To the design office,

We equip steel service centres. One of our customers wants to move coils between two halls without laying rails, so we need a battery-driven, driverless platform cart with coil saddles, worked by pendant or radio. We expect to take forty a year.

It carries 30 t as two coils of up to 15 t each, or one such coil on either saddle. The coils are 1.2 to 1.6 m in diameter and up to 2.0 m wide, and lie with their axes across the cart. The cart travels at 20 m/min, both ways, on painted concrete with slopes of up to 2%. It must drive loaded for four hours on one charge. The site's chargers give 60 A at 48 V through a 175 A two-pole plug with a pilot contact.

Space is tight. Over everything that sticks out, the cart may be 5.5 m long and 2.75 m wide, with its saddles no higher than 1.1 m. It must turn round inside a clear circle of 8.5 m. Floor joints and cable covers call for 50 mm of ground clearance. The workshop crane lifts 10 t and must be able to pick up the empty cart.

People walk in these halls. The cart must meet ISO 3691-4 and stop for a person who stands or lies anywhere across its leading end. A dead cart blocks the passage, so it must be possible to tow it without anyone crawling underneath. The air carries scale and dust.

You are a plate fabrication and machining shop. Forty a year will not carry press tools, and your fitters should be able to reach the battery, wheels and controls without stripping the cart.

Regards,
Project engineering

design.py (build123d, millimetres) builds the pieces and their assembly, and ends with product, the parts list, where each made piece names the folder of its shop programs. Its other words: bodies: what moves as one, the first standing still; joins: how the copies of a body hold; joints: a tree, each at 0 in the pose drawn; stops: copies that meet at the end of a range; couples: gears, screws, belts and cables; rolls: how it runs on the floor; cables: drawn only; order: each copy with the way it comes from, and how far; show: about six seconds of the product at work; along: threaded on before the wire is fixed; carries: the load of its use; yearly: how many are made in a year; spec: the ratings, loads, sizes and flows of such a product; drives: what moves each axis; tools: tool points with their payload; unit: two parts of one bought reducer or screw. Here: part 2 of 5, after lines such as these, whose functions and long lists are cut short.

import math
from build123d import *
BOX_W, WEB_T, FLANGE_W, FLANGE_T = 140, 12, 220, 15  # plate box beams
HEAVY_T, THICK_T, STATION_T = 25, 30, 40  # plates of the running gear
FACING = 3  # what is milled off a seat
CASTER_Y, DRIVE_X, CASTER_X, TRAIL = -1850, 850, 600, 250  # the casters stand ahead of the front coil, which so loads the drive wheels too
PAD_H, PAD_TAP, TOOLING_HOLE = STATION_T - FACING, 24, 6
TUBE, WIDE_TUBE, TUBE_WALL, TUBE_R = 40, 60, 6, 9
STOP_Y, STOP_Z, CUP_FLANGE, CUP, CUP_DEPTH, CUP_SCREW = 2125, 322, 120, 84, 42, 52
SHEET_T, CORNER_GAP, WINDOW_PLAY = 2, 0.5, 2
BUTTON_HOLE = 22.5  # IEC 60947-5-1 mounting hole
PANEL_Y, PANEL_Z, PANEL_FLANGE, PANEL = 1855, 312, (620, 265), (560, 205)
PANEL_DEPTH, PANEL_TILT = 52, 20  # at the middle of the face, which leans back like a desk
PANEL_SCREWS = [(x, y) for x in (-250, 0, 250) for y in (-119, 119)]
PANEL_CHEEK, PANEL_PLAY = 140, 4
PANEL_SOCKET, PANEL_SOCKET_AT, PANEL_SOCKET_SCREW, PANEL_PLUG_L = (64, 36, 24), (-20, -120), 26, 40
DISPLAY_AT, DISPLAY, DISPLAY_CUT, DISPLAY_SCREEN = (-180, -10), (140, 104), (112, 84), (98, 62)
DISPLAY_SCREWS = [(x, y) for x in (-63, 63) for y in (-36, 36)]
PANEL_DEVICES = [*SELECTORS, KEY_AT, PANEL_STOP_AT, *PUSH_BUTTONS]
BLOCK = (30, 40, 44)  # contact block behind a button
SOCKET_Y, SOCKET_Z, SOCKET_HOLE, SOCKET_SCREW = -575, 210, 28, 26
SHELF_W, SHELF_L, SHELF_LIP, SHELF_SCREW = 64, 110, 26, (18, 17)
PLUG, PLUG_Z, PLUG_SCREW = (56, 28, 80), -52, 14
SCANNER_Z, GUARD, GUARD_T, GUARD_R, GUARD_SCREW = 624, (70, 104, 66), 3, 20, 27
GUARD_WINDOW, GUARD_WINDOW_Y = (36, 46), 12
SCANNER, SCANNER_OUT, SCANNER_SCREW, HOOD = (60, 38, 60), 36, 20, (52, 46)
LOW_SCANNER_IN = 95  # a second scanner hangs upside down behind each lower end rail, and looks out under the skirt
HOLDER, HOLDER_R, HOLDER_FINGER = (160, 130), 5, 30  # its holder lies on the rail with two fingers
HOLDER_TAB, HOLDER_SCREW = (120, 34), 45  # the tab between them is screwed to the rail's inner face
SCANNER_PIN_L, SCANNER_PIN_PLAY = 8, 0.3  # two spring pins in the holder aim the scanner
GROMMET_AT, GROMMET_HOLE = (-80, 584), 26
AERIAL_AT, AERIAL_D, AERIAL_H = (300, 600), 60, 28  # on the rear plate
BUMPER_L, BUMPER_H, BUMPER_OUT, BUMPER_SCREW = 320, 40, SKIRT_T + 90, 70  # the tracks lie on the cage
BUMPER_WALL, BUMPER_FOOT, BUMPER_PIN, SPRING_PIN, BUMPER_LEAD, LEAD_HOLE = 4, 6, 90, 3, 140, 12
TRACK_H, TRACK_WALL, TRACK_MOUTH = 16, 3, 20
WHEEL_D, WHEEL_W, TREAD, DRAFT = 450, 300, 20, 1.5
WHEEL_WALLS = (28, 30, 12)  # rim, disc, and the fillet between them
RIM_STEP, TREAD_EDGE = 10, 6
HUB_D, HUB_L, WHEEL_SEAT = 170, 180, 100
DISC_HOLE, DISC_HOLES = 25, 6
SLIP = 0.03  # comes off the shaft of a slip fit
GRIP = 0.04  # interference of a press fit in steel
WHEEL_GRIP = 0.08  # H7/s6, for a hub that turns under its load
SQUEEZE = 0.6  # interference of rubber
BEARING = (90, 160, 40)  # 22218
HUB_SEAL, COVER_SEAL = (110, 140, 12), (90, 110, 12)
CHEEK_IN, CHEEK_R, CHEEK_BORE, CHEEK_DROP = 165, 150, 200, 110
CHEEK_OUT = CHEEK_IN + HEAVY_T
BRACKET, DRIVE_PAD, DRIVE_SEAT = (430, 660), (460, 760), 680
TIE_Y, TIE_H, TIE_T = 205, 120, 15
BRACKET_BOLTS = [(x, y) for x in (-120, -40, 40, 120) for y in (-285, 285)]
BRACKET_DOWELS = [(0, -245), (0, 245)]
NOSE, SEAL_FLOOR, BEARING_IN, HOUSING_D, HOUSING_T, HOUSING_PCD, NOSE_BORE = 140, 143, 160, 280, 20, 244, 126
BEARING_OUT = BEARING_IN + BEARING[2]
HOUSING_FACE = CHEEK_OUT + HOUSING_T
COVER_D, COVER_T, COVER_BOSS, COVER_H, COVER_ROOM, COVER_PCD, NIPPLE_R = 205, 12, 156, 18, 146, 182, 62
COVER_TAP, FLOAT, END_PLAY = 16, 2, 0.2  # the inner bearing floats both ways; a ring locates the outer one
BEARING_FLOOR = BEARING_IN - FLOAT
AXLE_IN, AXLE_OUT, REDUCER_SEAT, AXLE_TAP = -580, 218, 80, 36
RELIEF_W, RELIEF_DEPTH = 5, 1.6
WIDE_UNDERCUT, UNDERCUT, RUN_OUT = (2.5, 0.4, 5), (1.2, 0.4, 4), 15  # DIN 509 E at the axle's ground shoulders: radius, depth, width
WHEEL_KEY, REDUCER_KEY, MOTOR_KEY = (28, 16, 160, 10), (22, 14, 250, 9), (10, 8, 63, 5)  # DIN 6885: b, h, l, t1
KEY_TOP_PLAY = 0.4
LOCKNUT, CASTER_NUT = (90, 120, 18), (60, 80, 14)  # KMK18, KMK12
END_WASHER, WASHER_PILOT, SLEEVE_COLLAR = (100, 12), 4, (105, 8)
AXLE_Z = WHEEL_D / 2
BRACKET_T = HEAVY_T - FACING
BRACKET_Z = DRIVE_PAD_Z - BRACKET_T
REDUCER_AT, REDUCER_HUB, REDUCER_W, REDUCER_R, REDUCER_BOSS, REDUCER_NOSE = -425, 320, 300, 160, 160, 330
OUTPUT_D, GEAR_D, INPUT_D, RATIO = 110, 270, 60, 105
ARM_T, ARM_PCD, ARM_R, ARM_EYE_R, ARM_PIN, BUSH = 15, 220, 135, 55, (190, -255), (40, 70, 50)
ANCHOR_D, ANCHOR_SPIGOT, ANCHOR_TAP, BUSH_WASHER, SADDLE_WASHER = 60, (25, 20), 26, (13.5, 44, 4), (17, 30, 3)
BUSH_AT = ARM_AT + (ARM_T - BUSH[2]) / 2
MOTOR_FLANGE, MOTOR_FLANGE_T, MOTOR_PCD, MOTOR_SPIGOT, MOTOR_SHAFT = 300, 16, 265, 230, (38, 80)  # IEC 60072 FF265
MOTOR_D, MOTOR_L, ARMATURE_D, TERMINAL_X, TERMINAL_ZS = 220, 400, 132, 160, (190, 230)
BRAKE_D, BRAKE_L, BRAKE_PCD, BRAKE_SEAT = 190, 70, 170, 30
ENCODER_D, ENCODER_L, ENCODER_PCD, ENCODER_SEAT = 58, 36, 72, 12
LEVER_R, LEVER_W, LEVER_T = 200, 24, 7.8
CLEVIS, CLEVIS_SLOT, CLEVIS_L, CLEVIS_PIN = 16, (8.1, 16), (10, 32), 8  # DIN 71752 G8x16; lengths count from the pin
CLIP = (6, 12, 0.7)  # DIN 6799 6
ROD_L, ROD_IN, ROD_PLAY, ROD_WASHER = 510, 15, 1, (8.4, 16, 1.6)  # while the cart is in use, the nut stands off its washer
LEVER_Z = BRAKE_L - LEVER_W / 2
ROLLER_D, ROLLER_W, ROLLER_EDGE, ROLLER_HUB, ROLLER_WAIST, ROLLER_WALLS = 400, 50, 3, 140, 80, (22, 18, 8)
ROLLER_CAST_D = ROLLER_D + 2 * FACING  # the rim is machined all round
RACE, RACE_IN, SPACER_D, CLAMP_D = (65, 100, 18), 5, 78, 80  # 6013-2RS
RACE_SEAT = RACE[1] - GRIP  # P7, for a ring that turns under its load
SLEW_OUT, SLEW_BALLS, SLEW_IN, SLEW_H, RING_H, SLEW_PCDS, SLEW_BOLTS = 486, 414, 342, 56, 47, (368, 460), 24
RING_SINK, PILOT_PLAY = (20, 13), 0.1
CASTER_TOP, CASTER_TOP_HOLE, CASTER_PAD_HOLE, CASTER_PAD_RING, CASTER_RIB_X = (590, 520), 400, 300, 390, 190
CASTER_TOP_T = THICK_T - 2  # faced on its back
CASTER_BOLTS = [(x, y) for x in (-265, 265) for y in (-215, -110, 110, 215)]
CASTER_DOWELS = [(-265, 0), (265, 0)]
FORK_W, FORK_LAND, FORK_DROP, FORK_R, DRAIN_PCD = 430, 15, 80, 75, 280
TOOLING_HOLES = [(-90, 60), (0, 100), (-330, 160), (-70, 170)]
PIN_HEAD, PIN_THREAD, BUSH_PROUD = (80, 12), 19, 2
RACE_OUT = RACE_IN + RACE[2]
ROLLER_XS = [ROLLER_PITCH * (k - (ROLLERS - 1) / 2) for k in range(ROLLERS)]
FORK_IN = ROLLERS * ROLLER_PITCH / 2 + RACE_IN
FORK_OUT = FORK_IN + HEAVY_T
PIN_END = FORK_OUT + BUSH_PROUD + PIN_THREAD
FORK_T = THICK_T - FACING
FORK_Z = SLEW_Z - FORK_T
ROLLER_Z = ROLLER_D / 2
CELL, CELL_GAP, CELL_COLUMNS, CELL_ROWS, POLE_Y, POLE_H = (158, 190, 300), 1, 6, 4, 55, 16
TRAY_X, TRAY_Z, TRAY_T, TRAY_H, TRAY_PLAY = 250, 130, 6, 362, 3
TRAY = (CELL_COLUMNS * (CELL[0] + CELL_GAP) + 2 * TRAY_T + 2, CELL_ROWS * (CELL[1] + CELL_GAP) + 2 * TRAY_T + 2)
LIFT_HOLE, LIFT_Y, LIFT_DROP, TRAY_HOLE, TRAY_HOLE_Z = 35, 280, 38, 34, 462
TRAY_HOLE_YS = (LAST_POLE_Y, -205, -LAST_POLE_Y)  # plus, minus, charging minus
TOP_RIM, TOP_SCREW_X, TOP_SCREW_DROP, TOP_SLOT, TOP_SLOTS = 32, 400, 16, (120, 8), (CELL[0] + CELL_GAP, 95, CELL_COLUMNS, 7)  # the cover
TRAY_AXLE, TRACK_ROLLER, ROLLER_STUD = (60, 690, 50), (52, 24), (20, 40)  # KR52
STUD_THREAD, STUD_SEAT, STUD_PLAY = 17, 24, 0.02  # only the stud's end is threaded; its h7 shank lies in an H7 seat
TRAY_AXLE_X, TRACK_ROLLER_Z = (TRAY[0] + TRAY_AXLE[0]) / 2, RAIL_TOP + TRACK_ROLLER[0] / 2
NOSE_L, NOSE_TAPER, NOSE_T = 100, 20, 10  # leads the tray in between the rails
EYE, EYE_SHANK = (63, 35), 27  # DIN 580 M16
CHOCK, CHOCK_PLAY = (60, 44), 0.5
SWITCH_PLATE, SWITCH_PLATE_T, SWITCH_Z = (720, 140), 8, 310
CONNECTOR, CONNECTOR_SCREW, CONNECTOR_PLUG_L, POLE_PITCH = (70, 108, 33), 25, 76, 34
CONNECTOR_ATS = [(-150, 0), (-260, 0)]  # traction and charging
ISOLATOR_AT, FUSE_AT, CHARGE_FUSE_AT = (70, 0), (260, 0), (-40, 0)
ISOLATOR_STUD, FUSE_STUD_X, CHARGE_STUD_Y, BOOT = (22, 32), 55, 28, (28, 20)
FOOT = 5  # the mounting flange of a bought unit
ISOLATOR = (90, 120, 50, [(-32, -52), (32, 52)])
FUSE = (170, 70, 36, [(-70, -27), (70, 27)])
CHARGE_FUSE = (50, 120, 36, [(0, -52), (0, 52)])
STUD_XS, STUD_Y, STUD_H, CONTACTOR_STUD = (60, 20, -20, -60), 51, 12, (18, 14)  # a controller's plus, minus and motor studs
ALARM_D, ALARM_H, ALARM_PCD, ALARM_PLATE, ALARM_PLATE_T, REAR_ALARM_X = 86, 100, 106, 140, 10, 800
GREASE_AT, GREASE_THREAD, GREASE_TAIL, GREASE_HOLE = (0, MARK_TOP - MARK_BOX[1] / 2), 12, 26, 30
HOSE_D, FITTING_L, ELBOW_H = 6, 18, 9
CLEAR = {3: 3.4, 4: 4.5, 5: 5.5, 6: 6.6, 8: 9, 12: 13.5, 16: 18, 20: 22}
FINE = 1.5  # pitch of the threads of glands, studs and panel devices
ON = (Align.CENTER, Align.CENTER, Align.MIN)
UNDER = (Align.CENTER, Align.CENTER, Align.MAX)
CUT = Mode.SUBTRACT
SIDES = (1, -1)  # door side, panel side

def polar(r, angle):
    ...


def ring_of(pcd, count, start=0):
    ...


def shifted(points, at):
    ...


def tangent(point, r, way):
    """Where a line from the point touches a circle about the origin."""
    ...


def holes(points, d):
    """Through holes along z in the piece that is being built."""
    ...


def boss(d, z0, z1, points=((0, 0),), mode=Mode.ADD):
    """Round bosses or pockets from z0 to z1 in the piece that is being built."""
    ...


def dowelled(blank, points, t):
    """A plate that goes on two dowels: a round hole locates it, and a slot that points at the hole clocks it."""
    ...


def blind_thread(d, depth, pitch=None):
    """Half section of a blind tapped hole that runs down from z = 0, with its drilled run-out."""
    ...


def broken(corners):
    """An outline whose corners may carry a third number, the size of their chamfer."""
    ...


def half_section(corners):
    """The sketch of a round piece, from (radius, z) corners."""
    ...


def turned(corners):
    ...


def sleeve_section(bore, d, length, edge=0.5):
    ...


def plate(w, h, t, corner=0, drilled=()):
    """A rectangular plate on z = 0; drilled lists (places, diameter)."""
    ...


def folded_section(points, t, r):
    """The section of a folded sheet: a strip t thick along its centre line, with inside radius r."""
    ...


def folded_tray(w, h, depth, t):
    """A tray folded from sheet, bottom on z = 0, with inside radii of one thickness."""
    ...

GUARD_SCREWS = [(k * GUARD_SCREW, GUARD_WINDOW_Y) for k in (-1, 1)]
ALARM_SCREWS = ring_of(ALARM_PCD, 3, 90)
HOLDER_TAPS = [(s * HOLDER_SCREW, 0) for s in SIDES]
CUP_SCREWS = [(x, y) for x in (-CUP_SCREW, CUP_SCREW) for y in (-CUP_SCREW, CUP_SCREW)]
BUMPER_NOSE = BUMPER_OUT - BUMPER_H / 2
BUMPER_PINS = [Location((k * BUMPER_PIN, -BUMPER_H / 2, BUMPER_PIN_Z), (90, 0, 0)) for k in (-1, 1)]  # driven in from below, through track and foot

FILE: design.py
def make_bumper():
    """A safety edge: a hollow rubber profile round a contact strip, shut by end caps."""
    with BuildPart() as piece:
        for wall, mode in ((0, Mode.ADD), (BUMPER_WALL, CUT)):
            with BuildSketch(Plane.YZ):
                with Locations((0, BUMPER_NOSE)):
                    Circle(BUMPER_H / 2 - wall)
                    Rectangle(BUMPER_H - 2 * wall, BUMPER_NOSE - TRACK_H - wall, align=(Align.CENTER, Align.MAX))
            extrude(amount=BUMPER_L / 2 - wall, both=True, mode=mode)
        with BuildSketch(Plane.YZ):
            with Locations((0, TRACK_H - TRACK_WALL)):  # the T foot, a tight fit in the track's mouth
                Rectangle(TRACK_MOUTH + SQUEEZE, TRACK_WALL, align=(Align.CENTER, Align.MIN))
                Rectangle(BUMPER_H - 2 * TRACK_WALL, BUMPER_FOOT, align=(Align.CENTER, Align.MAX))
        extrude(amount=BUMPER_L / 2, both=True)
        with Locations(*BUMPER_PINS):
            Cylinder(SPRING_PIN / 2, BUMPER_H, align=UNDER, mode=CUT)
    return piece.part


def make_spring_pin(length):
    """As it sits, with its slot closed."""
    r = SPRING_PIN / 2
    return turned([(0.6 * r, 0), (r, 0, 0.4), (r, -length, 0.4), (0.6 * r, -length)])


def make_edge_grommet():
    """It lines the lead's way through rail and track; its flange lies on the rail's inner face."""
    r, length = (LEAD_HOLE + SQUEEZE) / 2, TUBE + TRACK_WALL
    return turned([(r - 1.5, 3, 1), (r + 3, 3, 1), (r + 3, 0), (r, 0), (r, -length, 1), (r - 1.5, -length)])


# Panel, stop buttons, sensors and sockets; z points out of the cart


def make_cup_flange():
    with BuildPart() as piece:
        add(plate(CUP_FLANGE, CUP_FLANGE, SHEET_T, 4, [(CUP_SCREWS, CLEAR[4])]))
        Box(CUP, CUP, 4 * SHEET_T, mode=CUT)
    return piece.part


def make_stop_cup():
    with BuildPart() as piece:
        add(folded_tray(CUP, CUP, CUP_DEPTH, SHEET_T))
        holes([(0, 0)], BUTTON_HOLE)
    return piece.part


def make_panel_flange():
    with BuildPart() as piece:
        add(plate(*PANEL_FLANGE, SHEET_T, 4, [(PANEL_SCREWS, CLEAR[4])]))
        Box(*PANEL, 4 * SHEET_T, mode=CUT)
    return piece.part


def panel_line():
    """The centre line of the panel's sheet, as (y, z) on its leaning face: lower rim, two corners, upper rim."""
    y, t, tilt = (PANEL[1] - SHEET_T) / 2, SHEET_T / 2, math.radians(PANEL_TILT)
    rims = [(k * y * math.cos(tilt) - PANEL_DEPTH * math.sin(tilt), k * y * math.sin(tilt) + PANEL_DEPTH * math.cos(tilt)) for k in (-1, 1)]
    corners = [((k * y - t * math.sin(tilt)) / math.cos(tilt), t) for k in (-1, 1)]
    return [rims[0], *corners, rims[1]]


def make_panel_tray():
    section = Plane.YZ * folded_section(panel_line(), SHEET_T, SHEET_T)
    with BuildPart() as piece:
        extrude(section, amount=PANEL[0] / 2 - SHEET_T, both=True)
        boss(BUTTON_HOLE, 0, SHEET_T, PANEL_DEVICES, CUT)
        boss(CLEAR[4], 0, SHEET_T, shifted(DISPLAY_SCREWS, DISPLAY_AT), CUT)
        with Locations(DISPLAY_AT):
            Box(DISPLAY_CUT[0] + 1, DISPLAY_CUT[1] + 1, SHEET_T, align=ON, mode=CUT)
    return piece.part


PANEL_SOCKET_SCREWS = [(k * PANEL_SOCKET_SCREW, 0) for k in (-1, 1)]


def make_panel_cheek():
    """x is up, and y = 0 is the rim; it reaches on behind the face to carry the harness's socket."""
    with BuildPart() as piece:
        with BuildSketch() as outline:
            Rectangle(PANEL[1], PANEL_CHEEK, align=(Align.CENTER, Align.MAX))
            fillet(outline.vertices().group_by(Axis.Y)[0], 10)
        extrude(amount=SHEET_T)
        holes(shifted(PANEL_SOCKET_SCREWS, PANEL_SOCKET_AT), CLEAR[4])
    return piece.part


def make_panel_socket():
    with BuildPart() as piece:
        add(plate(*PANEL_SOCKET, 3))
        boss(4, 0, 9, PANEL_SOCKET_SCREWS, CUT)
    return piece.part


def make_panel_plug():
    """What shows of the mated half, behind its socket."""
    with BuildPart() as piece:
        with Locations((0, -(PANEL_SOCKET[1] + PANEL_PLUG_L) / 2)):
            add(plate(PANEL_SOCKET[0] - 16, PANEL_PLUG_L, PANEL_SOCKET[2], 3))
    return piece.part


def make_display():
    with BuildPart() as piece:
        add(plate(*DISPLAY, 10, 5))
        chamfer(piece.edges().group_by(Axis.Z)[-1], 2)
        Box(*DISPLAY_CUT, 32, align=UNDER)
        with Locations((0, 0, 10)):
            Box(*DISPLAY_SCREEN, 2, align=UNDER, mode=CUT)
        boss(4, 0, 8, DISPLAY_SCREWS, CUT)
    return piece.part


def make_display_glass():
    return plate(*DISPLAY_SCREEN, 1.5)


def operator(head):
    """The front of a 22 mm panel device: its threaded barrel and bezel, and the head's (radius, z) outline."""
    return turned([(0, -14), (11, -14), (11, 0), (14.5, 0), (14.5, 8, 1), *head])


def make_stop_button():
    with BuildPart() as piece:
        add(operator([(10, 8), (10, 18), (20, 18), (20, 31), (0, 31)]))
        fillet(piece.edges().group_by(Axis.Z)[-1], 8)
    return piece.part


def make_push_button():
    return operator([(11, 8), (11, 12, 1), (0, 12)])


def make_selector():
    with BuildPart() as piece:
        add(operator([(11, 8), (11, 13, 1), (0, 13)]))
        with BuildSketch(Plane.XY.offset(13)):
            SlotOverall(24, 7, rotation=90)
        extrude(amount=13)
    return piece.part


def make_key_switch():
    with BuildPart() as piece:
        add(operator([(9, 8), (9, 15, 1), (0, 15)]))
        with BuildSketch(Plane.YZ):
            with Locations((0, 28)):
                Circle(11)
                Circle(2.5, mode=CUT)
            with Locations((0, 17)):
                Rectangle(8, 6)
        extrude(amount=1.2, both=True)
    return piece.part


def make_contact_block():
    with BuildPart() as piece:
        Box(*BLOCK, align=UNDER)
        fillet(piece.edges().filter_by(Axis.Z), 3)
        boss(22, -14, 0, mode=CUT)
    return piece.part


SCANNER_FLOOR = GUARD_T - GUARD[1] / 2
SCANNER_PINS = [(0, k * SCANNER_SCREW) for k in (-1, 1)]
HOLDER_PINS = shifted(SCANNER_PINS, (0, LOW_SCANNER_IN))


def make_scanner_guard():
    y = (GUARD[1] - GUARD_T) / 2
    section = Plane.YZ * folded_section([(-y, GUARD[2]), (-y, GUARD_T / 2), (y, GUARD_T / 2), (y, GUARD[2])], GUARD_T, GUARD_T)
    with BuildPart() as piece:
        extrude(section, amount=GUARD[0] / 2, both=True)
        fillet(piece.edges().filter_by(Axis.Y).group_by(Axis.Z)[-1], GUARD_R)
        with BuildSketch():
            with Locations((0, GUARD_WINDOW_Y)):
                RectangleRounded(*GUARD_WINDOW, 8)
        extrude(amount=GUARD_T, mode=CUT)
        holes(GUARD_SCREWS, CLEAR[5])
        with Locations(*[Location((k * SCANNER_SCREW, -y, SCANNER_OUT), (90, 0, 0)) for k in (-1, 1)]):
            Cylinder(CLEAR[4] / 2, 2 * GUARD_T, mode=CUT)
    return piece.part


def make_scanner_holder():
    """z = 0 lies on the end rail, y = 0 on its inner face; the scanner hangs under the shelf."""
    t, root = GUARD_T, 2 * GUARD_T
    tab = Plane.YZ * folded_section([(t / 2, -HOLDER_TAB[1]), (t / 2, t / 2), (2 * root, t / 2)], t, t)
    with BuildPart() as piece:
        with BuildSketch():
            with Locations((0, (HOLDER[1] - HOLDER_FINGER) / 2)):
                RectangleRounded(HOLDER[0], HOLDER[1] + HOLDER_FINGER, HOLDER_R)
            with Locations((0, root)):
                Rectangle(HOLDER_TAB[0] + 2 * t, HOLDER_FINGER + root, align=(Align.CENTER, Align.MAX), mode=CUT)
            with Locations(*[(s * (HOLDER_TAB[0] + t) / 2, root) for s in SIDES]):  # bend reliefs
                SlotCenterToCenter(root, t, rotation=90, mode=CUT)
        extrude(amount=t)
        holes([(s * SCANNER_SCREW, LOW_SCANNER_IN) for s in SIDES], CLEAR[4])
        holes(HOLDER_PINS, SPRING_PIN)
        extrude(tab, amount=HOLDER_TAB[0] / 2, both=True)
        with Locations(*[Location((x, 0, -TUBE / 2), (90, 0, 0)) for x, _ in HOLDER_TAPS]):
            Cylinder(CLEAR[6] / 2, 2 * t, mode=CUT)
    return piece.part


def make_scanner():
    with BuildPart() as piece:
        add(plate(SCANNER[0], SCANNER[2], SCANNER[1], 12))
        boss(4, 0, 9, [(k * SCANNER_SCREW, 0) for k in (-1, 1)], CUT)
        boss(SPRING_PIN + SCANNER_PIN_PLAY, 0, SCANNER_PIN_L, SCANNER_PINS, CUT)
    return piece.part


def make_scanner_hood():
    return turned([(0, 0), (HOOD[0] / 2, 0), (HOOD[0] / 2 - 4, HOOD[1], 2), (0, HOOD[1])])


def grommet(hole, wall):
    r = hole / 2
    return turned([(r - 7, 4, 1), (r + 5, 4, 2), (r + 5, 0), (r, 0), (r, -wall), (r + 0.8, -wall), (r - 1, -wall - 4), (r - 7, -wall - 4)])


def make_beam_grommet():
    return grommet(GROMMET_HOLE, WEB_T)


def make_tray_grommet():
    return grommet(TRAY_HOLE, TRAY_T)


def make_aerial():
    with BuildPart() as piece:
        revolve(half_section([(0, -WEB_T - 4), (8, -WEB_T - 4), (8, 0), (AERIAL_D / 2, 0), (AERIAL_D / 2 - 3, AERIAL_H), (0, AERIAL_H)]), Axis.Z)
        fillet(piece.edges().group_by(Axis.Z)[-1], 12)
    return piece.part


def make_charge_shelf():
    """Its top face lies on y = 0; the lip hangs down on the skirt's outside."""
    t = SHEET_T
    section = Plane.YZ * folded_section([(-SHELF_LIP, t / 2), (-t / 2, t / 2), (-t / 2, t - SHELF_L)], t, t)
    with BuildPart() as piece:
        extrude(section, amount=SHELF_W / 2, both=True)
        holes([(k * SHELF_SCREW[0], -SHELF_SCREW[1]) for k in (-1, 1)], CLEAR[4])
        with Locations(*[Location((k * PLUG_SCREW, 0, PLUG_Z), (90, 0, 0)) for k in (-1, 1)]):
            Cylinder(CLEAR[4] / 2, 3 * t, mode=CUT)
    return piece.part


def make_charge_socket():
    with BuildPart() as piece:
        add(plate(PLUG[0], PLUG[2], PLUG[1], 3))
        with Locations(*[(k * PLUG[0] / 4, -PLUG[2] / 2, PLUG[1] / 2) for k in (-1, 1)]):
            Box(PLUG[0] / 2 - 6, 50, PLUG[1] - 8, mode=CUT)
        boss(4, 0, 9, [(k * PLUG_SCREW, 0) for k in (-1, 1)], CUT)
    return piece.part


def make_pendant_socket():
    with BuildPart() as piece:
        with BuildSketch():
            SlotOverall(2 * SOCKET_SCREW + 20, 42, rotation=90)
        extrude(amount=4)
        revolve(half_section([(0, -26), (SOCKET_HOLE / 2 - 0.5, -26), (SOCKET_HOLE / 2 - 0.5, 4), (16, 4), (16, 10), (19, 10), (19, 24, 2), (0, 24)]), Axis.Z)
        holes([(0, k * SOCKET_SCREW) for k in (-1, 1)], CLEAR[4])
    return piece.part


def make_alarm():
    with BuildPart() as piece:
        revolve(half_section([(0, 0), (ALARM_PCD / 2 + 8, 0), (ALARM_PCD / 2 + 8, FOOT), (ALARM_D / 2, FOOT), (ALARM_D / 2, 50), (ALARM_D / 2 - 5, ALARM_H), (0, ALARM_H)]), Axis.Z)
        fillet(piece.edges().group_by(Axis.Z)[-1], 20)
        holes(ALARM_SCREWS, CLEAR[5])
    return piece.part


# Drive wheel set; round pieces lie along z, which points outward along the axle

CHEEK_TOP = BRACKET_Z - AXLE_Z
HOUSING_BOLTS, COVER_SCREWS = ring_of(HOUSING_PCD, 6, 30), ring_of(COVER_PCD, 6)
CHEEK_TAPS = [(y, x) for x, y in HOUSING_BOLTS]
ANCHOR_HOLES = [(k * ARM_PIN[1], ARM_PIN[0]) for k in (-1, 1)]  # two, so that one cheek serves either side
ARM_BOLTS, MOTOR_BOLTS = ring_of(ARM_PCD, 8, 22.5), ring_of(MOTOR_PCD, 4, 45)
BRAKE_SCREWS, BRAKE_TAPS, ENCODER_SCREWS = ring_of(BRAKE_PCD, 3, 60), ring_of(BRAKE_PCD, 6, 30), ring_of(ENCODER_PCD, 3, 60)  # the lever may point to either side
OUTER_NIPPLE, INNER_NIPPLE = polar(NIPPLE_R, 75), (-NIPPLE_R, 0)  # the gun goes through the wheel mark's arc; a hose feeds the inner one
LEAN = math.tan(math.radians(DRAFT))


def make_bracket_top():
    return dowelled(plate(*BRACKET, BRACKET_T, 20, [(BRACKET_BOLTS, CLEAR[16])]), BRACKET_DOWELS, BRACKET_T)


def cheek(anchors):
    corner = (BRACKET[1] / 2 - FORK_LAND, CHEEK_TOP - CHEEK_DROP)
    half = [tangent(corner, CHEEK_R, -1), corner, (corner[0], CHEEK_TOP)]
    with BuildPart() as piece:
        with BuildSketch():
            Polygon(*half, *[(-x, y) for x, y in reversed(half)], align=None)
            Circle(CHEEK_R)
        extrude(amount=HEAVY_T)
        holes([(0, 0)], CHEEK_BORE)
        chamfer(piece.edges().filter_by(GeomType.CIRCLE).group_by(Axis.Z)[-1].sort_by(SortBy.RADIUS)[0], 1)
        holes(CHEEK_TAPS, 16)
        if anchors:
            holes(anchors, ANCHOR_SPIGOT[0])
    return piece.part


def make_outer_cheek():
    return cheek([])


def make_inner_cheek():
    return cheek(ANCHOR_HOLES)


def make_bracket_tie():
    return plate(2 * CHEEK_IN, TIE_H, TIE_T)


def disc_holes(d, hub_d, walls):
    return ring_of((d / 2 - TREAD - walls[0]) + hub_d / 2, DISC_HOLES, 30)


def wheel_blank(d, width, hub_d, hub_l, walls, stock=0):
    """A wheel core as cast: hub, disc and rim, with draft from the middle plane and stock on the hub's faces."""
    r, z, face, rim, disc = d / 2 - TREAD, width / 2 + FACING, hub_l / 2, walls[0], walls[1] / 2
    half = [(r - z * LEAN, z), (r - rim + (z - disc) * LEAN, z), (r - rim, disc), (hub_d / 2 + (face - disc) * LEAN, disc), (hub_d / 2 - stock * LEAN, face + stock), (0, face + stock)]
    with BuildPart() as piece:
        with BuildSketch(Plane.XZ) as section:
            Polygon((r, 0), *half, *[(a, -b) for a, b in reversed(half)], align=None)
            fillet([v for v in section.vertices() if abs(abs(v.Y) - disc) < 0.01], walls[2])
        revolve(axis=Axis.Z)
    return piece.part


STEP_R = WHEEL_D / 2 - TREAD - round(WHEEL_W / 2 * LEAN) - RIM_STEP


def tread(d, width, edge, lean=0):
    r, z = d / 2 - TREAD, width / 2
    with BuildPart() as piece:
        with BuildSketch(Plane.XZ) as section:
            Polygon((d / 2, z), (r - z * lean, z), (r, 0), (r - z * lean, -z), (d / 2, -z), align=None)
            fillet(section.vertices().sort_by(Axis.X)[-2:], edge)
        revolve(axis=Axis.Z)
    return piece.part


def hub_keyway(key, seat):
    """How far the keyway of a hub reaches from the axis."""
    return seat / 2 + key[1] - key[3] + KEY_TOP_PLAY


def make_wheel_core():
    """A step is milled round both faces of its rim, on which the tread's mould seals."""
    r, z, side = WHEEL_SEAT / 2, HUB_L / 2, WHEEL_W / 2
    with BuildPart() as piece:
        add(wheel_blank(WHEEL_D, WHEEL_W, HUB_D, HUB_L, WHEEL_WALLS))
        for s in SIDES:
            revolve(half_section([(STEP_R, s * side), (WHEEL_D / 2, s * side), (WHEEL_D / 2, s * (side + FACING)), (STEP_R, s * (side + FACING))]), Axis.Z, mode=CUT)
        holes(disc_holes(WHEEL_D, HUB_D, WHEEL_WALLS), DISC_HOLE)
        revolve(half_section([(0, -z), (r + 1, -z), (r, 1 - z), (r, z - 1), (r + 1, z), (0, z)]), Axis.Z, mode=CUT)
        Box(hub_keyway(WHEEL_KEY, WHEEL_SEAT), WHEEL_KEY[0], HUB_L, align=(Align.MIN, Align.CENTER, Align.CENTER), mode=CUT)
    return piece.part


def make_wheel_tread():
    return tread(WHEEL_D, WHEEL_W, TREAD_EDGE, LEAN)


def keyseat(key, seat, z):
    """The sketch of a keyseat's floor, on the +x side of a shaft along z."""
    with BuildSketch(Plane.YZ.offset(seat / 2 - key[3])) as floor:
        with Locations((0, z)):
            SlotOverall(key[2], key[0], rotation=90)
    return floor.sketch


def relief(r, z):
    """The run-out groove of a thread that starts at z."""
    return [(r - RELIEF_DEPTH, z - RELIEF_W + 2), (r - RELIEF_DEPTH, z + 2), (r, z + 2)]


def centre_hole(z, way):
    """DIN 332 centre in the end face at z, as corners of a half section."""
    return [(4, z), (0, z - way * 4 * math.sqrt(3))]


def undercut(r, z, way, form):
    """The corners of an undercut at the shoulder z, from its root to the seat of radius r that runs that way."""
    _, depth, width = form
    return [(r - depth, z), (r - depth, z + way * (width - depth / math.tan(math.radians(RUN_OUT)))), (r, z + way * width)]


# The inner bearing's seat, the wheel's seat and the outer bearing's seat: radius, shoulder, way from it, undercut
AXLE_SEATS = [((BEARING[0] + GRIP) / 2, -BEARING_IN, -1, UNDERCUT), ((WHEEL_SEAT + WHEEL_GRIP) / 2, -HUB_L / 2, 1, UNDERCUT), ((BEARING[0] + GRIP) / 2, HUB_L / 2 - 1, 1, WIDE_UNDERCUT)]


def make_axle():
    thread, collar, quill = LOCKNUT[0] / 2, HUB_SEAL[0] / 2, (REDUCER_SEAT - SLIP) / 2
    _, (wheel, *_), (seat, step, *_) = AXLE_SEATS
    inner, middle, outer = undercuts = [undercut(*place) for place in AXLE_SEATS]
    outline = [(0, AXLE_IN), (quill, AXLE_IN, 1), (quill, 1 - BEARING_OUT), (seat, 1 - BEARING_OUT, 1), *reversed(inner), (collar, -BEARING_IN, 1),
               (collar, -HUB_L / 2), *middle, (wheel, step, 1), *outer, (seat, BEARING_OUT - RELIEF_W + 2),
               *relief(thread, BEARING_OUT), (thread, AXLE_OUT, 1.5), *centre_hole(AXLE_OUT, 1)]
    with BuildPart() as piece:
        with BuildSketch(Plane.XZ) as section:
            Polygon(*broken(outline), align=None)
            for corners, (*_, form) in zip(undercuts, AXLE_SEATS):
                fillet(section.vertices().sort_by_distance(corners[0])[0], form[0])
        revolve(axis=Axis.Z)
        revolve(half_section([(r, AXLE_IN - z) for r, z in blind_thread(20, AXLE_TAP)]), Axis.Z, mode=CUT)
        revolve(half_section([(0, AXLE_IN), (12, AXLE_IN), (0, AXLE_IN + 12 * math.sqrt(3))]), Axis.Z, mode=CUT)
        extrude(keyseat(WHEEL_KEY, WHEEL_SEAT, 0), amount=WHEEL_KEY[1], mode=CUT)
        extrude(keyseat(REDUCER_KEY, REDUCER_SEAT, REDUCER_AT), amount=REDUCER_KEY[1], mode=CUT)
    return piece.part


def make_key(key):
    with BuildPart() as piece:
        with BuildSketch(Plane.YZ):
            SlotOverall(key[2], key[0], rotation=90)
        extrude(amount=key[1])
    return piece.part


def make_wheel_spacer():
    return turned(sleeve_section(BEARING[0] + 0.15, HUB_SEAL[0], BEARING_IN - HUB_L / 2, 1))


SLEEVE_L = -REDUCER_AT - REDUCER_HUB / 2 - BEARING_OUT


def make_reducer_sleeve():
    r, collar = REDUCER_SEAT / 2 + 0.05, SLEEVE_COLLAR
    return turned([(r, 0, 0.5), (collar[0] / 2, 0, 0.5), (collar[0] / 2, collar[1], 0.5), (COVER_SEAL[0] / 2, collar[1]), (COVER_SEAL[0] / 2, SLEEVE_L, 1), (r, SLEEVE_L, 0.5)])


def make_end_washer():
    bore, pilot, (d, t) = CLEAR[20] / 2, REDUCER_SEAT / 2 - 0.05, END_WASHER
    return turned([(bore, 0, 0.5), (d / 2, 0, 0.5), (d / 2, t, 0.5), (pilot, t), (pilot, t + WASHER_PILOT, 0.5), (bore, t + WASHER_PILOT, 0.5)])


def make_bearing_housing():
    spigot = CHEEK_BORE / 2 - SLIP
    outline = [(NOSE_BORE / 2, NOSE), (spigot, NOSE, 1), (spigot, CHEEK_OUT), (HOUSING_D / 2, CHEEK_OUT, 1), (HOUSING_D / 2, HOUSING_FACE, 1), (BEARING[1] / 2, HOUSING_FACE, 1),
               (BEARING[1] / 2, BEARING_FLOOR), (HUB_SEAL[1] / 2, BEARING_FLOOR, 1), (HUB_SEAL[1] / 2, SEAL_FLOOR), (NOSE_BORE / 2, SEAL_FLOOR)]
    tap = turned(blind_thread(8, COVER_TAP))
    with BuildPart() as piece:
        revolve(half_section(outline), Axis.Z)
        holes(HOUSING_BOLTS, CLEAR[16])
        with Locations(*[(x, y, HOUSING_FACE) for x, y in COVER_SCREWS]):
            add(tap, mode=CUT)
    return piece.part


def make_locating_ring():
    with BuildPart() as piece:
        with BuildSketch():
            Circle(BEARING[1] / 2 - 0.3)
            Circle(COVER_ROOM / 2, mode=CUT)
        extrude(amount=FLOAT)
    return piece.part


def cover(spigot, nipple, inside):
    """A bearing cover on z = 0; inside runs from its top face down to the spigot's end."""
    r = BEARING[1] / 2 - SLIP
    with BuildPart() as piece:
        revolve(half_section([(COVER_ROOM / 2, -spigot), (r, -spigot, 1), (r, 0), (COVER_D / 2, 0, 0.5), (COVER_D / 2, COVER_T, 1), (COVER_BOSS / 2, COVER_T), (COVER_BOSS / 2, COVER_H, 1), *inside]), Axis.Z)
        holes(COVER_SCREWS, CLEAR[8])
        holes([nipple], 6)
    return piece.part


COVER_FLOOR = AXLE_OUT - HOUSING_FACE + 2
SEAL_START = COVER_H - 3 - COVER_SEAL[2]


def make_blind_cover():
    return cover(HOUSING_FACE - BEARING_OUT - END_PLAY, OUTER_NIPPLE, [(0, COVER_H), (0, COVER_FLOOR), (COVER_ROOM / 2, COVER_FLOOR)])


def make_seal_cover():
    lip, seat, floor = COVER_SEAL[0] / 2 + 3, COVER_SEAL[1] / 2, SEAL_START + COVER_SEAL[2]
    return cover(HOUSING_FACE - BEARING_OUT - FLOAT, INNER_NIPPLE, [(lip, COVER_H), (lip, floor), (seat, floor), (seat, SEAL_START, 0.5), (COVER_ROOM / 2, SEAL_START)])

def make_bearing_inner():
    bore, d, b = BEARING[0] / 2, BEARING[1] / 2, BEARING[2]
    return turned([(bore, 0, 2), (bore + 9, 0), (bore + 9, 3), (d - 14, 3), (d - 9, b / 2), (d - 14, b - 3), (bore + 9, b - 3), (bore + 9, b), (bore, b, 2)])


def make_bearing_outer():
    d, b = BEARING[1] / 2, BEARING[2]
    return turned([(d - 9.5, 0), (d, 0, 2), (d, b, 2), (d - 9.5, b), (d - 13.9, b - 3), (d - 8.9, b / 2), (d - 13.9, 3)])


def make_seal(size):
    bore, d, b = size[0] / 2, size[1] / 2, size[2]
    return turned([(bore + 2, 0), (d, 0, 0.5), (d, b), (d - 2, b), (d - 2, 2), (bore + 4, 2), (bore + 4, b - 1), (bore + 1, b - 1), (bore, b - 3), (bore, b - 4)])


def make_locknut(size):
    bore, d, b = size
    with BuildPart() as piece:
        revolve(half_section([(bore / 2, 0), (d / 2 - 4, 0), (d / 2, 2), (d / 2, b), (bore / 2, b)]), Axis.Z)
        with PolarLocations(d / 2, 4):
            Box(7, 9, 3 * b, mode=CUT)
    return piece.part


def make_grease_nipple():
    with BuildPart() as piece:
        revolve(half_section([(0, -6), (3, -6), (3, 0), (2.4, 0), (2.4, 7), (3.2, 9), (2, 12), (0, 12)]), Axis.Z)
        with BuildSketch():
            RegularPolygon(3.5, 6, major_radius=False)
        extrude(amount=4)
    return piece.part


def make_hose_fitting():
    with BuildPart() as piece:
        with BuildSketch():
            RegularPolygon(5, 6, major_radius=False)
        extrude(amount=FITTING_L)
        boss(6, -6, 0)
        holes([(0, 0)], 3)
    return piece.part


def make_hose_elbow():
    """Its outlet points along x."""
    with BuildPart() as piece:
        with BuildSketch():
            RegularPolygon(4.5, 6, major_radius=False, rotation=30)
        extrude(amount=ELBOW_H + 5)
        boss(6, -6, 0)
        with Locations(Location((0, 0, ELBOW_H), (0, 90, 0))):
            Cylinder(4, FITTING_L, align=ON)
    return piece.part


def make_grease_point():
    """A nipple on a threaded body, with the hose's tail behind it."""
    r = GREASE_THREAD / 2
    with BuildPart() as piece:
        revolve(half_section([(0, -GREASE_TAIL), (4, -GREASE_TAIL), (4, -ALARM_PLATE_T), (r, -ALARM_PLATE_T, 0.5), (r, 0), (2.4, 0), (2.4, 13), (3.2, 15), (2, 18), (0, 18)]), Axis.Z)
        with BuildSketch():
            RegularPolygon(8.5, 6, major_radius=False)
        extrude(amount=8)
    return piece.part


def make_torque_arm():
    reach, turn = math.hypot(*ARM_PIN), math.degrees(math.atan2(ARM_PIN[1], ARM_PIN[0]))
    flank = math.degrees(math.acos((ARM_R - ARM_EYE_R) / reach))
    big, small = ([polar(r, turn + k * flank) for k in (-1, 1)] for r in (ARM_R, ARM_EYE_R))
    with BuildPart() as piece:
        with BuildSketch():
            Circle(ARM_R)
            with Locations(ARM_PIN):
                Circle(ARM_EYE_R)
            Polygon(big[0], *shifted(small, ARM_PIN), big[1], align=None)
        extrude(amount=ARM_T)
        holes([(0, 0)], REDUCER_BOSS + 1)
        holes([ARM_PIN], BUSH[1] - GRIP)
        holes(ARM_BOLTS, CLEAR[16])
    return piece.part


def make_arm_bush():
    return turned(sleeve_section(*BUSH, 1))


ANCHOR_SHOULDER = -CHEEK_OUT - BUSH_AT - BUSH[2]
ANCHOR_END = ANCHOR_SHOULDER + BUSH[2] - 0.5


def make_anchor_pin():
    """z = 0 is the face that is welded to the cheek."""
    spigot, journal = ANCHOR_SPIGOT[0] / 2 - 0.1, (BUSH[0] - SLIP) / 2
    with BuildPart() as piece:
        revolve(half_section([(0, -ANCHOR_SPIGOT[1]), (spigot, -ANCHOR_SPIGOT[1], 1), (spigot, 0), (ANCHOR_D / 2, 0), (ANCHOR_D / 2, ANCHOR_SHOULDER, 1),
                              (journal, ANCHOR_SHOULDER), (journal, ANCHOR_END, 1), (0, ANCHOR_END)]), Axis.Z)
        revolve(half_section([(r, ANCHOR_END + z) for r, z in blind_thread(12, ANCHOR_TAP)]), Axis.Z, mode=CUT)
    return piece.part


# Gear motor: the reducer's z is the axle, its x is up and its y points to the motor


def make_reducer_case():
    z = REDUCER_W / 2
    with BuildPart() as piece:
        with BuildSketch() as outline:
            Circle(REDUCER_R)
            Rectangle(2 * REDUCER_R, 250, align=(Align.CENTER, Align.MIN))
            fillet(outline.vertices().group_by(Axis.Y)[-1], 40)
        extrude(amount=z, both=True)
        fillet(piece.edges().group_by(Axis.Z)[0] + piece.edges().group_by(Axis.Z)[-1], 10)
        boss(REDUCER_BOSS, -z - 6, z + 6)
        with Locations((REDUCER_R, 100, 0)):  # inspection lid
            Box(20, 180, 200)
        with Locations(Location((0, 0, 0), (-90, 0, 0))):
            add(turned([(0, 240), (95, 240), (95, REDUCER_NOSE - 20), (MOTOR_FLANGE / 2, REDUCER_NOSE - 20), (MOTOR_FLANGE / 2, REDUCER_NOSE),
                        (MOTOR_SPIGOT / 2, REDUCER_NOSE), (MOTOR_SPIGOT / 2, REDUCER_NOSE - 5), (0, REDUCER_NOSE - 5)]))
            Cylinder(INPUT_D / 2 + 0.1, REDUCER_NOSE, align=ON, mode=CUT)
            with Locations(*[(x, y, REDUCER_NOSE) for x, y in MOTOR_BOLTS]):
                Cylinder(6, 20, align=UNDER, mode=CUT)
        with BuildSketch():
            Circle(GEAR_D / 2 + 10)
            Rectangle(GEAR_D + 20, 225, align=(Align.CENTER, Align.MIN))
        extrude(amount=z - 30, both=True, mode=CUT)
        holes([(0, 0)], OUTPUT_D + 0.2)
        boss(16, z - 24, z, ARM_BOLTS, CUT)
        boss(16, -z, 24 - z, ARM_BOLTS, CUT)
    return piece.part


def make_reducer_output():
    z, room = REDUCER_HUB / 2, REDUCER_W / 2 - 30.1
    half = [(REDUCER_SEAT / 2, z, 1), (OUTPUT_D / 2, z), (OUTPUT_D / 2, room), (OUTPUT_D / 2 + 8, room), (OUTPUT_D / 2 + 8, 30), (GEAR_D / 2, 30)]
    with BuildPart() as piece:
        revolve(half_section(half + [(p[0], -p[1], *p[2:]) for p in reversed(half)]), Axis.Z)
        Box(hub_keyway(REDUCER_KEY, REDUCER_SEAT), REDUCER_KEY[0], REDUCER_HUB, align=(Align.MIN, Align.CENTER, Align.CENTER), mode=CUT)
    return piece.part


def make_reducer_input():
    """Along the motor's axis, z = 0 at the motor's flange."""
    tip, back, bore = GEAR_D / 2 + 0.2 - REDUCER_NOSE, 224.9 - REDUCER_NOSE, MOTOR_SHAFT[0] / 2
    with BuildPart() as piece:
        revolve(half_section([(0, tip), (24, tip), (42, tip + 45), (42, back), (INPUT_D / 2, back), (INPUT_D / 2, -6), (bore, -6, 0.5), (bore, -MOTOR_SHAFT[1] - 3), (0, -MOTOR_SHAFT[1] - 3)]), Axis.Z)
        Box(hub_keyway(MOTOR_KEY, MOTOR_SHAFT[0]), MOTOR_KEY[0], MOTOR_SHAFT[1], align=(Align.MIN, Align.CENTER, Align.MAX), mode=CUT)
    return piece.part


def make_motor_stator():
    r, room = MOTOR_D / 2, ARMATURE_D / 2 + 1
    outline = [(20.1, -4), (MOTOR_SPIGOT / 2, -4, 0.5), (MOTOR_SPIGOT / 2, 0), (MOTOR_FLANGE / 2, 0), (MOTOR_FLANGE / 2, MOTOR_FLANGE_T), (r - 8, MOTOR_FLANGE_T), (r - 8, 45), (r, 45), (r, 290),
               (r + 2, 290), (r + 2, 360), (r, 360), (r, MOTOR_L, 6), (20.1, MOTOR_L), (20.1, MOTOR_L - 30), (r - 12, MOTOR_L - 30), (r - 12, 290), (room, 290), (room, 35), (20.1, 35)]
    with BuildPart() as piece:
        revolve(half_section(outline), Axis.Z)
        with Locations((TERMINAL_X, 0, sum(TERMINAL_ZS) / 2)):
            Box(TERMINAL_X - r + 20, 110, 120, align=(Align.MAX, Align.CENTER, Align.CENTER))
        holes(MOTOR_BOLTS, CLEAR[12])
        boss(8, MOTOR_L - 24, MOTOR_L, BRAKE_TAPS, CUT)
    return piece.part


MOTOR_KEY_AT = -6 - (MOTOR_SHAFT[1] - 6) / 2


def make_motor_rotor():
    r, tail = ARMATURE_D / 2, MOTOR_L + BRAKE_L
    outline = [(0, -MOTOR_SHAFT[1]), (MOTOR_SHAFT[0] / 2, -MOTOR_SHAFT[1], 1), (MOTOR_SHAFT[0] / 2, 0), (20, 0), (20, 35.1), (26, 35.1), (26, 55), (r, 55, 8), (r, 280, 8), (48, 280), (48, 355), (26, 355),
               (26, MOTOR_L - 30.1), (20, MOTOR_L - 30.1), (20, MOTOR_L), (BRAKE_SEAT / 2, MOTOR_L), (BRAKE_SEAT / 2, MOTOR_L + 40, 1), (ENCODER_SEAT / 2, MOTOR_L + 40), (ENCODER_SEAT / 2, tail + 26, 0.5), (0, tail + 26)]
    with BuildPart() as piece:
        revolve(half_section(outline), Axis.Z)
        extrude(keyseat(MOTOR_KEY, MOTOR_SHAFT[0], MOTOR_KEY_AT), amount=MOTOR_KEY[1], mode=CUT)
    return piece.part


def make_brake():
    with BuildPart() as piece:
        revolve(half_section([(26, 0), (BRAKE_D / 2, 0), (BRAKE_D / 2, BRAKE_L, 2), (16, BRAKE_L), (16, 42), (26, 42), (26, 22.2), (76, 22.2), (76, 9.8), (26, 9.8)]), Axis.Z)
        holes(BRAKE_SCREWS, CLEAR[8])
        boss(4, BRAKE_L - 10, BRAKE_L, ENCODER_SCREWS, CUT)
        with BuildSketch(Plane.XZ):  # the hand release's lever
            with Locations((LEVER_R, LEVER_Z)):
                Rectangle(LEVER_R - BRAKE_D / 2 + 4, LEVER_W, align=(Align.MAX, Align.CENTER))
                Circle(LEVER_W / 2)
                Circle(CLEVIS_PIN / 2 + 0.05, mode=CUT)
        extrude(amount=LEVER_T / 2, both=True)
    return piece.part


def make_clevis():
    """Its pin lies along y through the origin, and its rod along z."""
    ahead, behind = CLEVIS_L
    with BuildPart() as piece:
        with BuildSketch(Plane.XZ):
            with Locations((0, -ahead)):
                Rectangle(CLEVIS, ahead + behind, align=(Align.CENTER, Align.MIN))
            Circle(CLEVIS_PIN / 2 + 0.02, mode=CUT)
        extrude(amount=CLEVIS / 2, both=True)
        chamfer(piece.edges().filter_by(Axis.Y).group_by(Axis.Z)[0], 4)
        Box(CLEVIS, CLEVIS_SLOT[0], 2 * CLEVIS_SLOT[1], mode=CUT)
        boss(8, CLEVIS_SLOT[1], behind, mode=CUT)
    return piece.part


CLIP_Z = -CLEVIS - 0.2 - CLIP[2]


def make_clevis_pin():
    r, groove, top = CLEVIS_PIN / 2, CLIP[0] / 2, CLIP_Z + CLIP[2] + 0.05
    return turned([(0, CLIP_Z - 3), (r, CLIP_Z - 3, 0.5), (r, CLIP_Z), (groove, CLIP_Z), (groove, top), (r, top), (r, 0), (r + 2, 0), (r + 2, 2.5, 0.5), (0, 2.5)])


def make_clevis_clip():
    with BuildPart() as piece:
        add(make_washer(CLIP))
        Box(CLIP[1], 0.88 * CLIP[0], CLIP[2], align=(Align.MIN, Align.CENTER, Align.MIN), mode=CUT)
    return piece.part


def make_release_rod():
    return turned([(0, -ROD_L), (4, -ROD_L, 0.6), (4, 0), (0, 0)])


def make_brake_disc():
    return turned([(BRAKE_SEAT / 2, 0), (25, 0), (25, 10), (75, 10), (75, 22), (25, 22), (25, 35), (BRAKE_SEAT / 2, 35)])


def make_encoder():
    with BuildPart() as piece:
        revolve(half_section([(7, 0), (ENCODER_PCD / 2 + 6, 0), (ENCODER_PCD / 2 + 6, 4), (ENCODER_D / 2, 4), (ENCODER_D / 2, ENCODER_L, 2), (0, ENCODER_L), (0, 28.2), (12.1, 28.2), (12.1, 5.8), (7, 5.8)]), Axis.Z)
        holes(ENCODER_SCREWS, CLEAR[4])
    return piece.part


def make_encoder_hub():
    return turned([(ENCODER_SEAT / 2, 6), (12, 6), (12, 28), (ENCODER_SEAT / 2, 28)])


# Casters

SLEW_INNER_BOLTS, SLEW_OUTER_BOLTS = (ring_of(pcd, SLEW_BOLTS, 180 / SLEW_BOLTS) for pcd in SLEW_PCDS)
SLEW_PORT = Location((0, (SLEW_OUT - PILOT_PLAY) / 2, SLEW_H / 2), (-90, 0, 0))
FORK_DRAINS = ring_of(DRAIN_PCD, 4, 45)
NUT_SEAT = FORK_OUT + BUSH_PROUD
PIN_SHOULDER = NUT_SEAT - RELIEF_W + 2


def make_caster_top():
    """The slewing ring lies in a milled seat in its underside."""
    with BuildPart() as piece:
        add(dowelled(plate(*CASTER_TOP, CASTER_TOP_T, 20, [([(0, 0)], CASTER_TOP_HOLE), (CASTER_BOLTS, CLEAR[16]), (SLEW_OUTER_BOLTS, 12)]), CASTER_DOWELS, CASTER_TOP_T))
        revolve(half_section([(0, 0), (SLEW_OUT / 2 + 0.5, 0), (SLEW_OUT / 2, 0.5), (SLEW_OUT / 2, FACING), (0, FACING)]), Axis.Z, mode=CUT)
    return piece.part


def make_slewing_inner():
    r, z = SLEW_BALLS / 2, SLEW_H / 2
    with BuildPart() as piece:
        revolve(half_section([(SLEW_IN / 2, 0, 0.5), (r - 1, 0), (r - 1, z - 11), (r + 10, z), (r - 1, z + 11), (r - 1, RING_H), (SLEW_IN / 2, RING_H, 1)]), Axis.Z)
        holes(SLEW_INNER_BOLTS, CLEAR[12])
        boss(RING_SINK[0], RING_H - RING_SINK[1], RING_H, SLEW_INNER_BOLTS, CUT)
    return piece.part


def make_slewing_outer():
    r, rim, z, low = SLEW_BALLS / 2, (SLEW_OUT - PILOT_PLAY) / 2, SLEW_H / 2, SLEW_H - RING_H
    with BuildPart() as piece:
        revolve(half_section([(r + 1, low), (rim, low, 1), (rim, SLEW_H, 0.5), (r + 1, SLEW_H), (r + 1, z + 9.1), (r + 10.1, z), (r + 1, z - 9.1)]), Axis.Z)
        holes(SLEW_OUTER_BOLTS, CLEAR[12])
        boss(RING_SINK[0], low, low + RING_SINK[1], SLEW_OUTER_BOLTS, CUT)
        with Locations(SLEW_PORT):
            Cylinder(3, 8, align=UNDER, mode=CUT)
    return piece.part


def make_fork_plate():
    """Its top is milled after welding, all but the spigot that centres the slewing ring."""
    r = (SLEW_IN - PILOT_PLAY) / 2
    with BuildPart() as piece:
        add(plate(FORK_W, FORK_W, FORK_T, 20, [(SLEW_INNER_BOLTS, 12)]))
        revolve(half_section([(0, FORK_T), (r, FORK_T), (r, THICK_T, 0.5), (0, THICK_T)]), Axis.Z)
        holes(FORK_DRAINS, TOOLING_HOLE)
    return piece.part


def fork_cheek(bore, outside):
    """outside is the z of the face that looks out of the fork, where the bore has its lead-in."""
    top, reach = FORK_Z - ROLLER_Z, FORK_W / 2 - FORK_LAND
    front, back = (-reach - TRAIL, top - FORK_DROP), (reach - TRAIL, top)
    with BuildPart() as piece:
        with BuildSketch():
            Polygon(tangent(back, FORK_R, -1), back, (front[0], top), front, tangent(front, FORK_R, 1), align=None)
            Circle(FORK_R)
        extrude(amount=HEAVY_T)
        with Locations(Location((0, 0, outside), (0 if outside else 180, 0, 0))):
            CounterSinkHole(bore / 2, bore / 2 + 1, counter_sink_angle=90)
        holes(TOOLING_HOLES, TOOLING_HOLE)
    return piece.part


def make_fork_cheek():
    return fork_cheek(RACE[0], 0)


def make_bush_cheek():
    return fork_cheek(CLAMP_D, HEAVY_T)


def make_fork_tie():
    return plate(2 * FORK_IN, FORK_DROP, TIE_T)


def make_roller_core():
    seat, z = RACE_SEAT / 2, ROLLER_W / 2
    half = [(0, z), (seat + 0.5, z), (seat, z - 0.5), (seat, RACE_IN), (ROLLER_WAIST / 2, RACE_IN)]
    with BuildPart() as piece:
        add(wheel_blank(ROLLER_CAST_D, ROLLER_W, ROLLER_HUB, ROLLER_W, ROLLER_WALLS))
        Cylinder(ROLLER_D / 2 - TREAD, ROLLER_W, mode=Mode.INTERSECT)
        holes(disc_holes(ROLLER_CAST_D, ROLLER_HUB, ROLLER_WALLS), DISC_HOLE)
        revolve(half_section(half + [(r, -h) for r, h in reversed(half)]), Axis.Z, mode=CUT)
    return piece.part


def make_roller_tread():
    return tread(ROLLER_D, ROLLER_W, ROLLER_EDGE)


def make_inner_race():
    """With its balls."""
    bore, b = RACE[0] / 2, RACE[2]
    return turned([(bore, 0, 1), (bore + 6, 0), (bore + 6, 4), (bore + 13, 4), (bore + 13, b - 4), (bore + 6, b - 4), (bore + 6, b), (bore, b, 1)])


def make_outer_race():
    """With its seals."""
    bore, d, b = RACE[0] / 2, RACE[1] / 2, RACE[2]
    half = [(d, 0, 1), (bore + 12, 0), (bore + 12, 1), (bore + 6.05, 1), (bore + 6.05, 3.95), (bore + 13.05, 3.95)]
    return turned(half + [(p[0], b - p[1], *p[2:]) for p in reversed(half)])


def make_roller_spacer():
    """One lies between the two bearings of each roller, whose waist holds it near the axis, and one between the rollers."""
    return turned(sleeve_section(RACE[0] + 0.1, SPACER_D, 2 * RACE_IN, 1))


def make_clamp_bush():
    """It slides in its cheek, so that the nut clamps rings and spacers whatever the width of the welded fork."""
    return turned(sleeve_section(RACE[0], CLAMP_D - SLIP, NUT_SEAT - ROLLER_XS[-1] - RACE_OUT, 1))


def make_caster_pin():
    r, thread, head = (RACE[0] - SLIP) / 2, CASTER_NUT[0] / 2, -FORK_OUT - PIN_HEAD[1]
    return turned([*reversed(centre_hole(head, -1)), (PIN_HEAD[0] / 2, head, 1), (PIN_HEAD[0] / 2, -FORK_OUT), (r, -FORK_OUT), (r, PIN_SHOULDER, 2),
                   *relief(thread, NUT_SEAT), (thread, PIN_END, 1.5), *centre_hole(PIN_END, 1)])


# Battery

LIFT_HOLES = [(s * LIFT_Y, TRAY_H - LIFT_DROP) for s in SIDES]
TRAY_HOLES = [(y, TRAY_HOLE_Z - TRAY_Z) for y in TRAY_HOLE_YS]
TOP_TAPS = [(s * TOP_SCREW_X, TRAY_H - TOP_SCREW_DROP) for s in SIDES]
TOP_W, TOP_Z = TRAY[1] + 2 * SHEET_T, TRAY_H + SHEET_T
STUD_Z, STUD_TAP, EYE_TAP = TRACK_ROLLER_Z - TRAY_Z, ROLLER_STUD[1] + 3, EYE_SHANK + 4
CONNECTOR_SCREWS = [(0, -CONNECTOR_SCREW), (0, CONNECTOR_SCREW)]
SWITCH_SCREWS = shifted(ISOLATOR[3], ISOLATOR_AT) + shifted(FUSE[3], FUSE_AT) + shifted(CHARGE_FUSE[3], CHARGE_FUSE_AT)
CONNECTOR_TAPS = [p for place in CONNECTOR_ATS for p in shifted(CONNECTOR_SCREWS, place)]
SWITCH_TAPS = SWITCH_SCREWS + CONNECTOR_TAPS


def make_battery_tray():
    """A hoist's hooks go into the holes of its end walls."""
    with BuildPart() as piece:
        add(folded_tray(*TRAY, TRAY_H, TRAY_T))
        for plane, points, d, length in ((Plane.YZ, LIFT_HOLES, LIFT_HOLE, TRAY[0]), (Plane.YZ.offset(TRAY[0] / 2), TRAY_HOLES, TRAY_HOLE, TRAY_T), (Plane.XZ, TOP_TAPS, 5, TRAY[1])):
            with BuildSketch(plane):
                with Locations(*points):
                    Circle(d / 2)
            extrude(amount=length, both=True, mode=CUT)
    return piece.part


def make_battery_cover():
    """Its slots let the gas out and are too narrow for a finger."""
    t, y = SHEET_T, (TOP_W - SHEET_T) / 2
    section = Plane.YZ * folded_section([(-y, -TOP_RIM), (-y, t / 2), (y, t / 2), (y, -TOP_RIM)], t, t)
    with BuildPart() as piece:
        extrude(section, amount=TRAY[0] / 2, both=True)
        with BuildSketch():
            with GridLocations(*TOP_SLOTS):
                SlotOverall(*TOP_SLOT)
        extrude(amount=t, mode=CUT)
        with BuildSketch(Plane.XZ):
            with Locations(*shifted(TOP_TAPS, (0, -TOP_Z))):
                Circle(CLEAR[6] / 2)
        extrude(amount=TOP_W, both=True, mode=CUT)
    return piece.part


def make_tray_axle():
    """A bar across the tray's end, with a track roller's stud in each end and the pulling eye in its face."""
    w, length, h = TRAY_AXLE
    mouth, seat, *thread = blind_thread(ROLLER_STUD[0], STUD_TAP, FINE)
    stud = turned([mouth, (seat[0] + 0.5, 0), (seat[0], -0.5), *thread])  # reamed to STUD_SEAT, and tapped beyond
    eye = turned(blind_thread(16, EYE_TAP))
    with BuildPart() as piece:
        Box(w, length, h)
        with Locations(*[Location((0, s * length / 2, STUD_Z - h / 2), (-90 * s, 0, 0)) for s in SIDES]):
            add(stud, mode=CUT)
        with Locations(Location((w / 2, 0, 0), (0, 90, 0))):
            add(eye, mode=CUT)
    return piece.part


def make_tray_nose():
    """x = 0 is the edge on the tray's wall."""
    y = TRAY[1] / 2
    with BuildPart() as piece:
        with BuildSketch():
            Polygon((0, y), (-NOSE_L, y - NOSE_TAPER), (-NOSE_L, NOSE_TAPER - y), (0, -y), align=None)
        extrude(amount=NOSE_T)
    return piece.part


def make_roller_stud():
    r, length, face = ROLLER_STUD[0] / 2, ROLLER_STUD[1], TRACK_ROLLER[1] + 2
    shank = [(r, STUD_THREAD - length), (r - STUD_PLAY / 2, STUD_THREAD - length), (r - STUD_PLAY / 2, 0)]
    return socket_screw([(0, -length), (r, -length, 1), *shank, (18, 0), (18, 3), (14, 3), (14, face - 3), (18, face - 3), (18, face), (0, face)], face, 10)


def make_track_roller():
    r, w = TRACK_ROLLER[0] / 2, TRACK_ROLLER[1]
    return turned([(18.1, 1), (r, 1, 1), (r, w + 1, 1), (18.1, w + 1), (18.1, w - 1.1), (14.05, w - 1.1), (14.05, 3.1), (18.1, 3.1)])


def make_eye_bolt():
    outer, inner = EYE[0] / 2, EYE[1] / 2
    with BuildPart() as piece:
        revolve(half_section([(0, -EYE_SHANK), (8, -EYE_SHANK), (8, 0), (inner, 0), (inner, 6), (8, 12), (0, 12)]), Axis.Z)
        with Locations(Location((0, 0, outer), (90, 0, 0))):
            Torus((outer + inner) / 2, (outer - inner) / 2 - 0.5)
    return piece.part


def make_chock():
    return plate(*CHOCK, HEAVY_T, drilled=[([(0, 0)], CLEAR[12])])


def make_switch_plate():
    return plate(*SWITCH_PLATE, SWITCH_PLATE_T, 4, [(SWITCH_TAPS, 5)])


def make_cell():
    with BuildPart() as piece:
        add(plate(*CELL, 8))
        chamfer(piece.edges().group_by(Axis.Z)[0], 4)
        boss(30, CELL[2], CELL[2] + POLE_H, [(0, -POLE_Y), (0, POLE_Y)])
        boss(36, CELL[2], CELL[2] + 22)  # relief valve
    return piece.part


def footed_unit(unit, studs=(), stud=(18, STUD_H)):
    """A bought unit on its mounting flange, with terminal studs, or the insulating boots over them, on its top."""
    w, h, depth, screws = unit
    with BuildPart() as piece:
        add(plate(w, h, FOOT, 4, [(screws, CLEAR[5])]))
        add(plate(w - 4, 2 * abs(screws[0][1]) - 14, depth, 5))
        if studs:
            boss(stud[0], depth, depth + stud[1], studs)
    return piece.part


def make_isolator():
    with BuildPart() as piece:
        add(footed_unit(ISOLATOR, [(k * ISOLATOR_STUD[0], ISOLATOR_STUD[1]) for k in (-1, 1)], BOOT))
        boss(50, ISOLATOR[2], ISOLATOR[2] + 10, [(0, -14)])
        with BuildSketch(Plane.XY.offset(ISOLATOR[2] + 10)):
            with Locations((0, -14)):
                SlotOverall(56, 14)
        extrude(amount=20)
    return piece.part


def make_main_fuse():
    return footed_unit(FUSE, [(k * FUSE_STUD_X, 0) for k in (-1, 1)], BOOT)


def make_charge_fuse():
    return footed_unit(CHARGE_FUSE, [(0, k * CHARGE_STUD_Y) for k in (-1, 1)], BOOT)


def make_connector_socket():
    return plate(*CONNECTOR, 3, [(CONNECTOR_SCREWS, CLEAR[5])])


def make_connector_plug():
    """What shows of the mated half, above its socket."""
    with BuildPart() as piece:
        with Locations((0, (CONNECTOR[1] + CONNECTOR_PLUG_L) / 2)):
            add(plate(CONNECTOR[0], CONNECTOR_PLUG_L, CONNECTOR[2], 3))
            with Locations((0, 0, CONNECTOR[2])):  # grip
                Box(CONNECTOR[0] - 10, 10, 18, align=ON)
    return piece.part
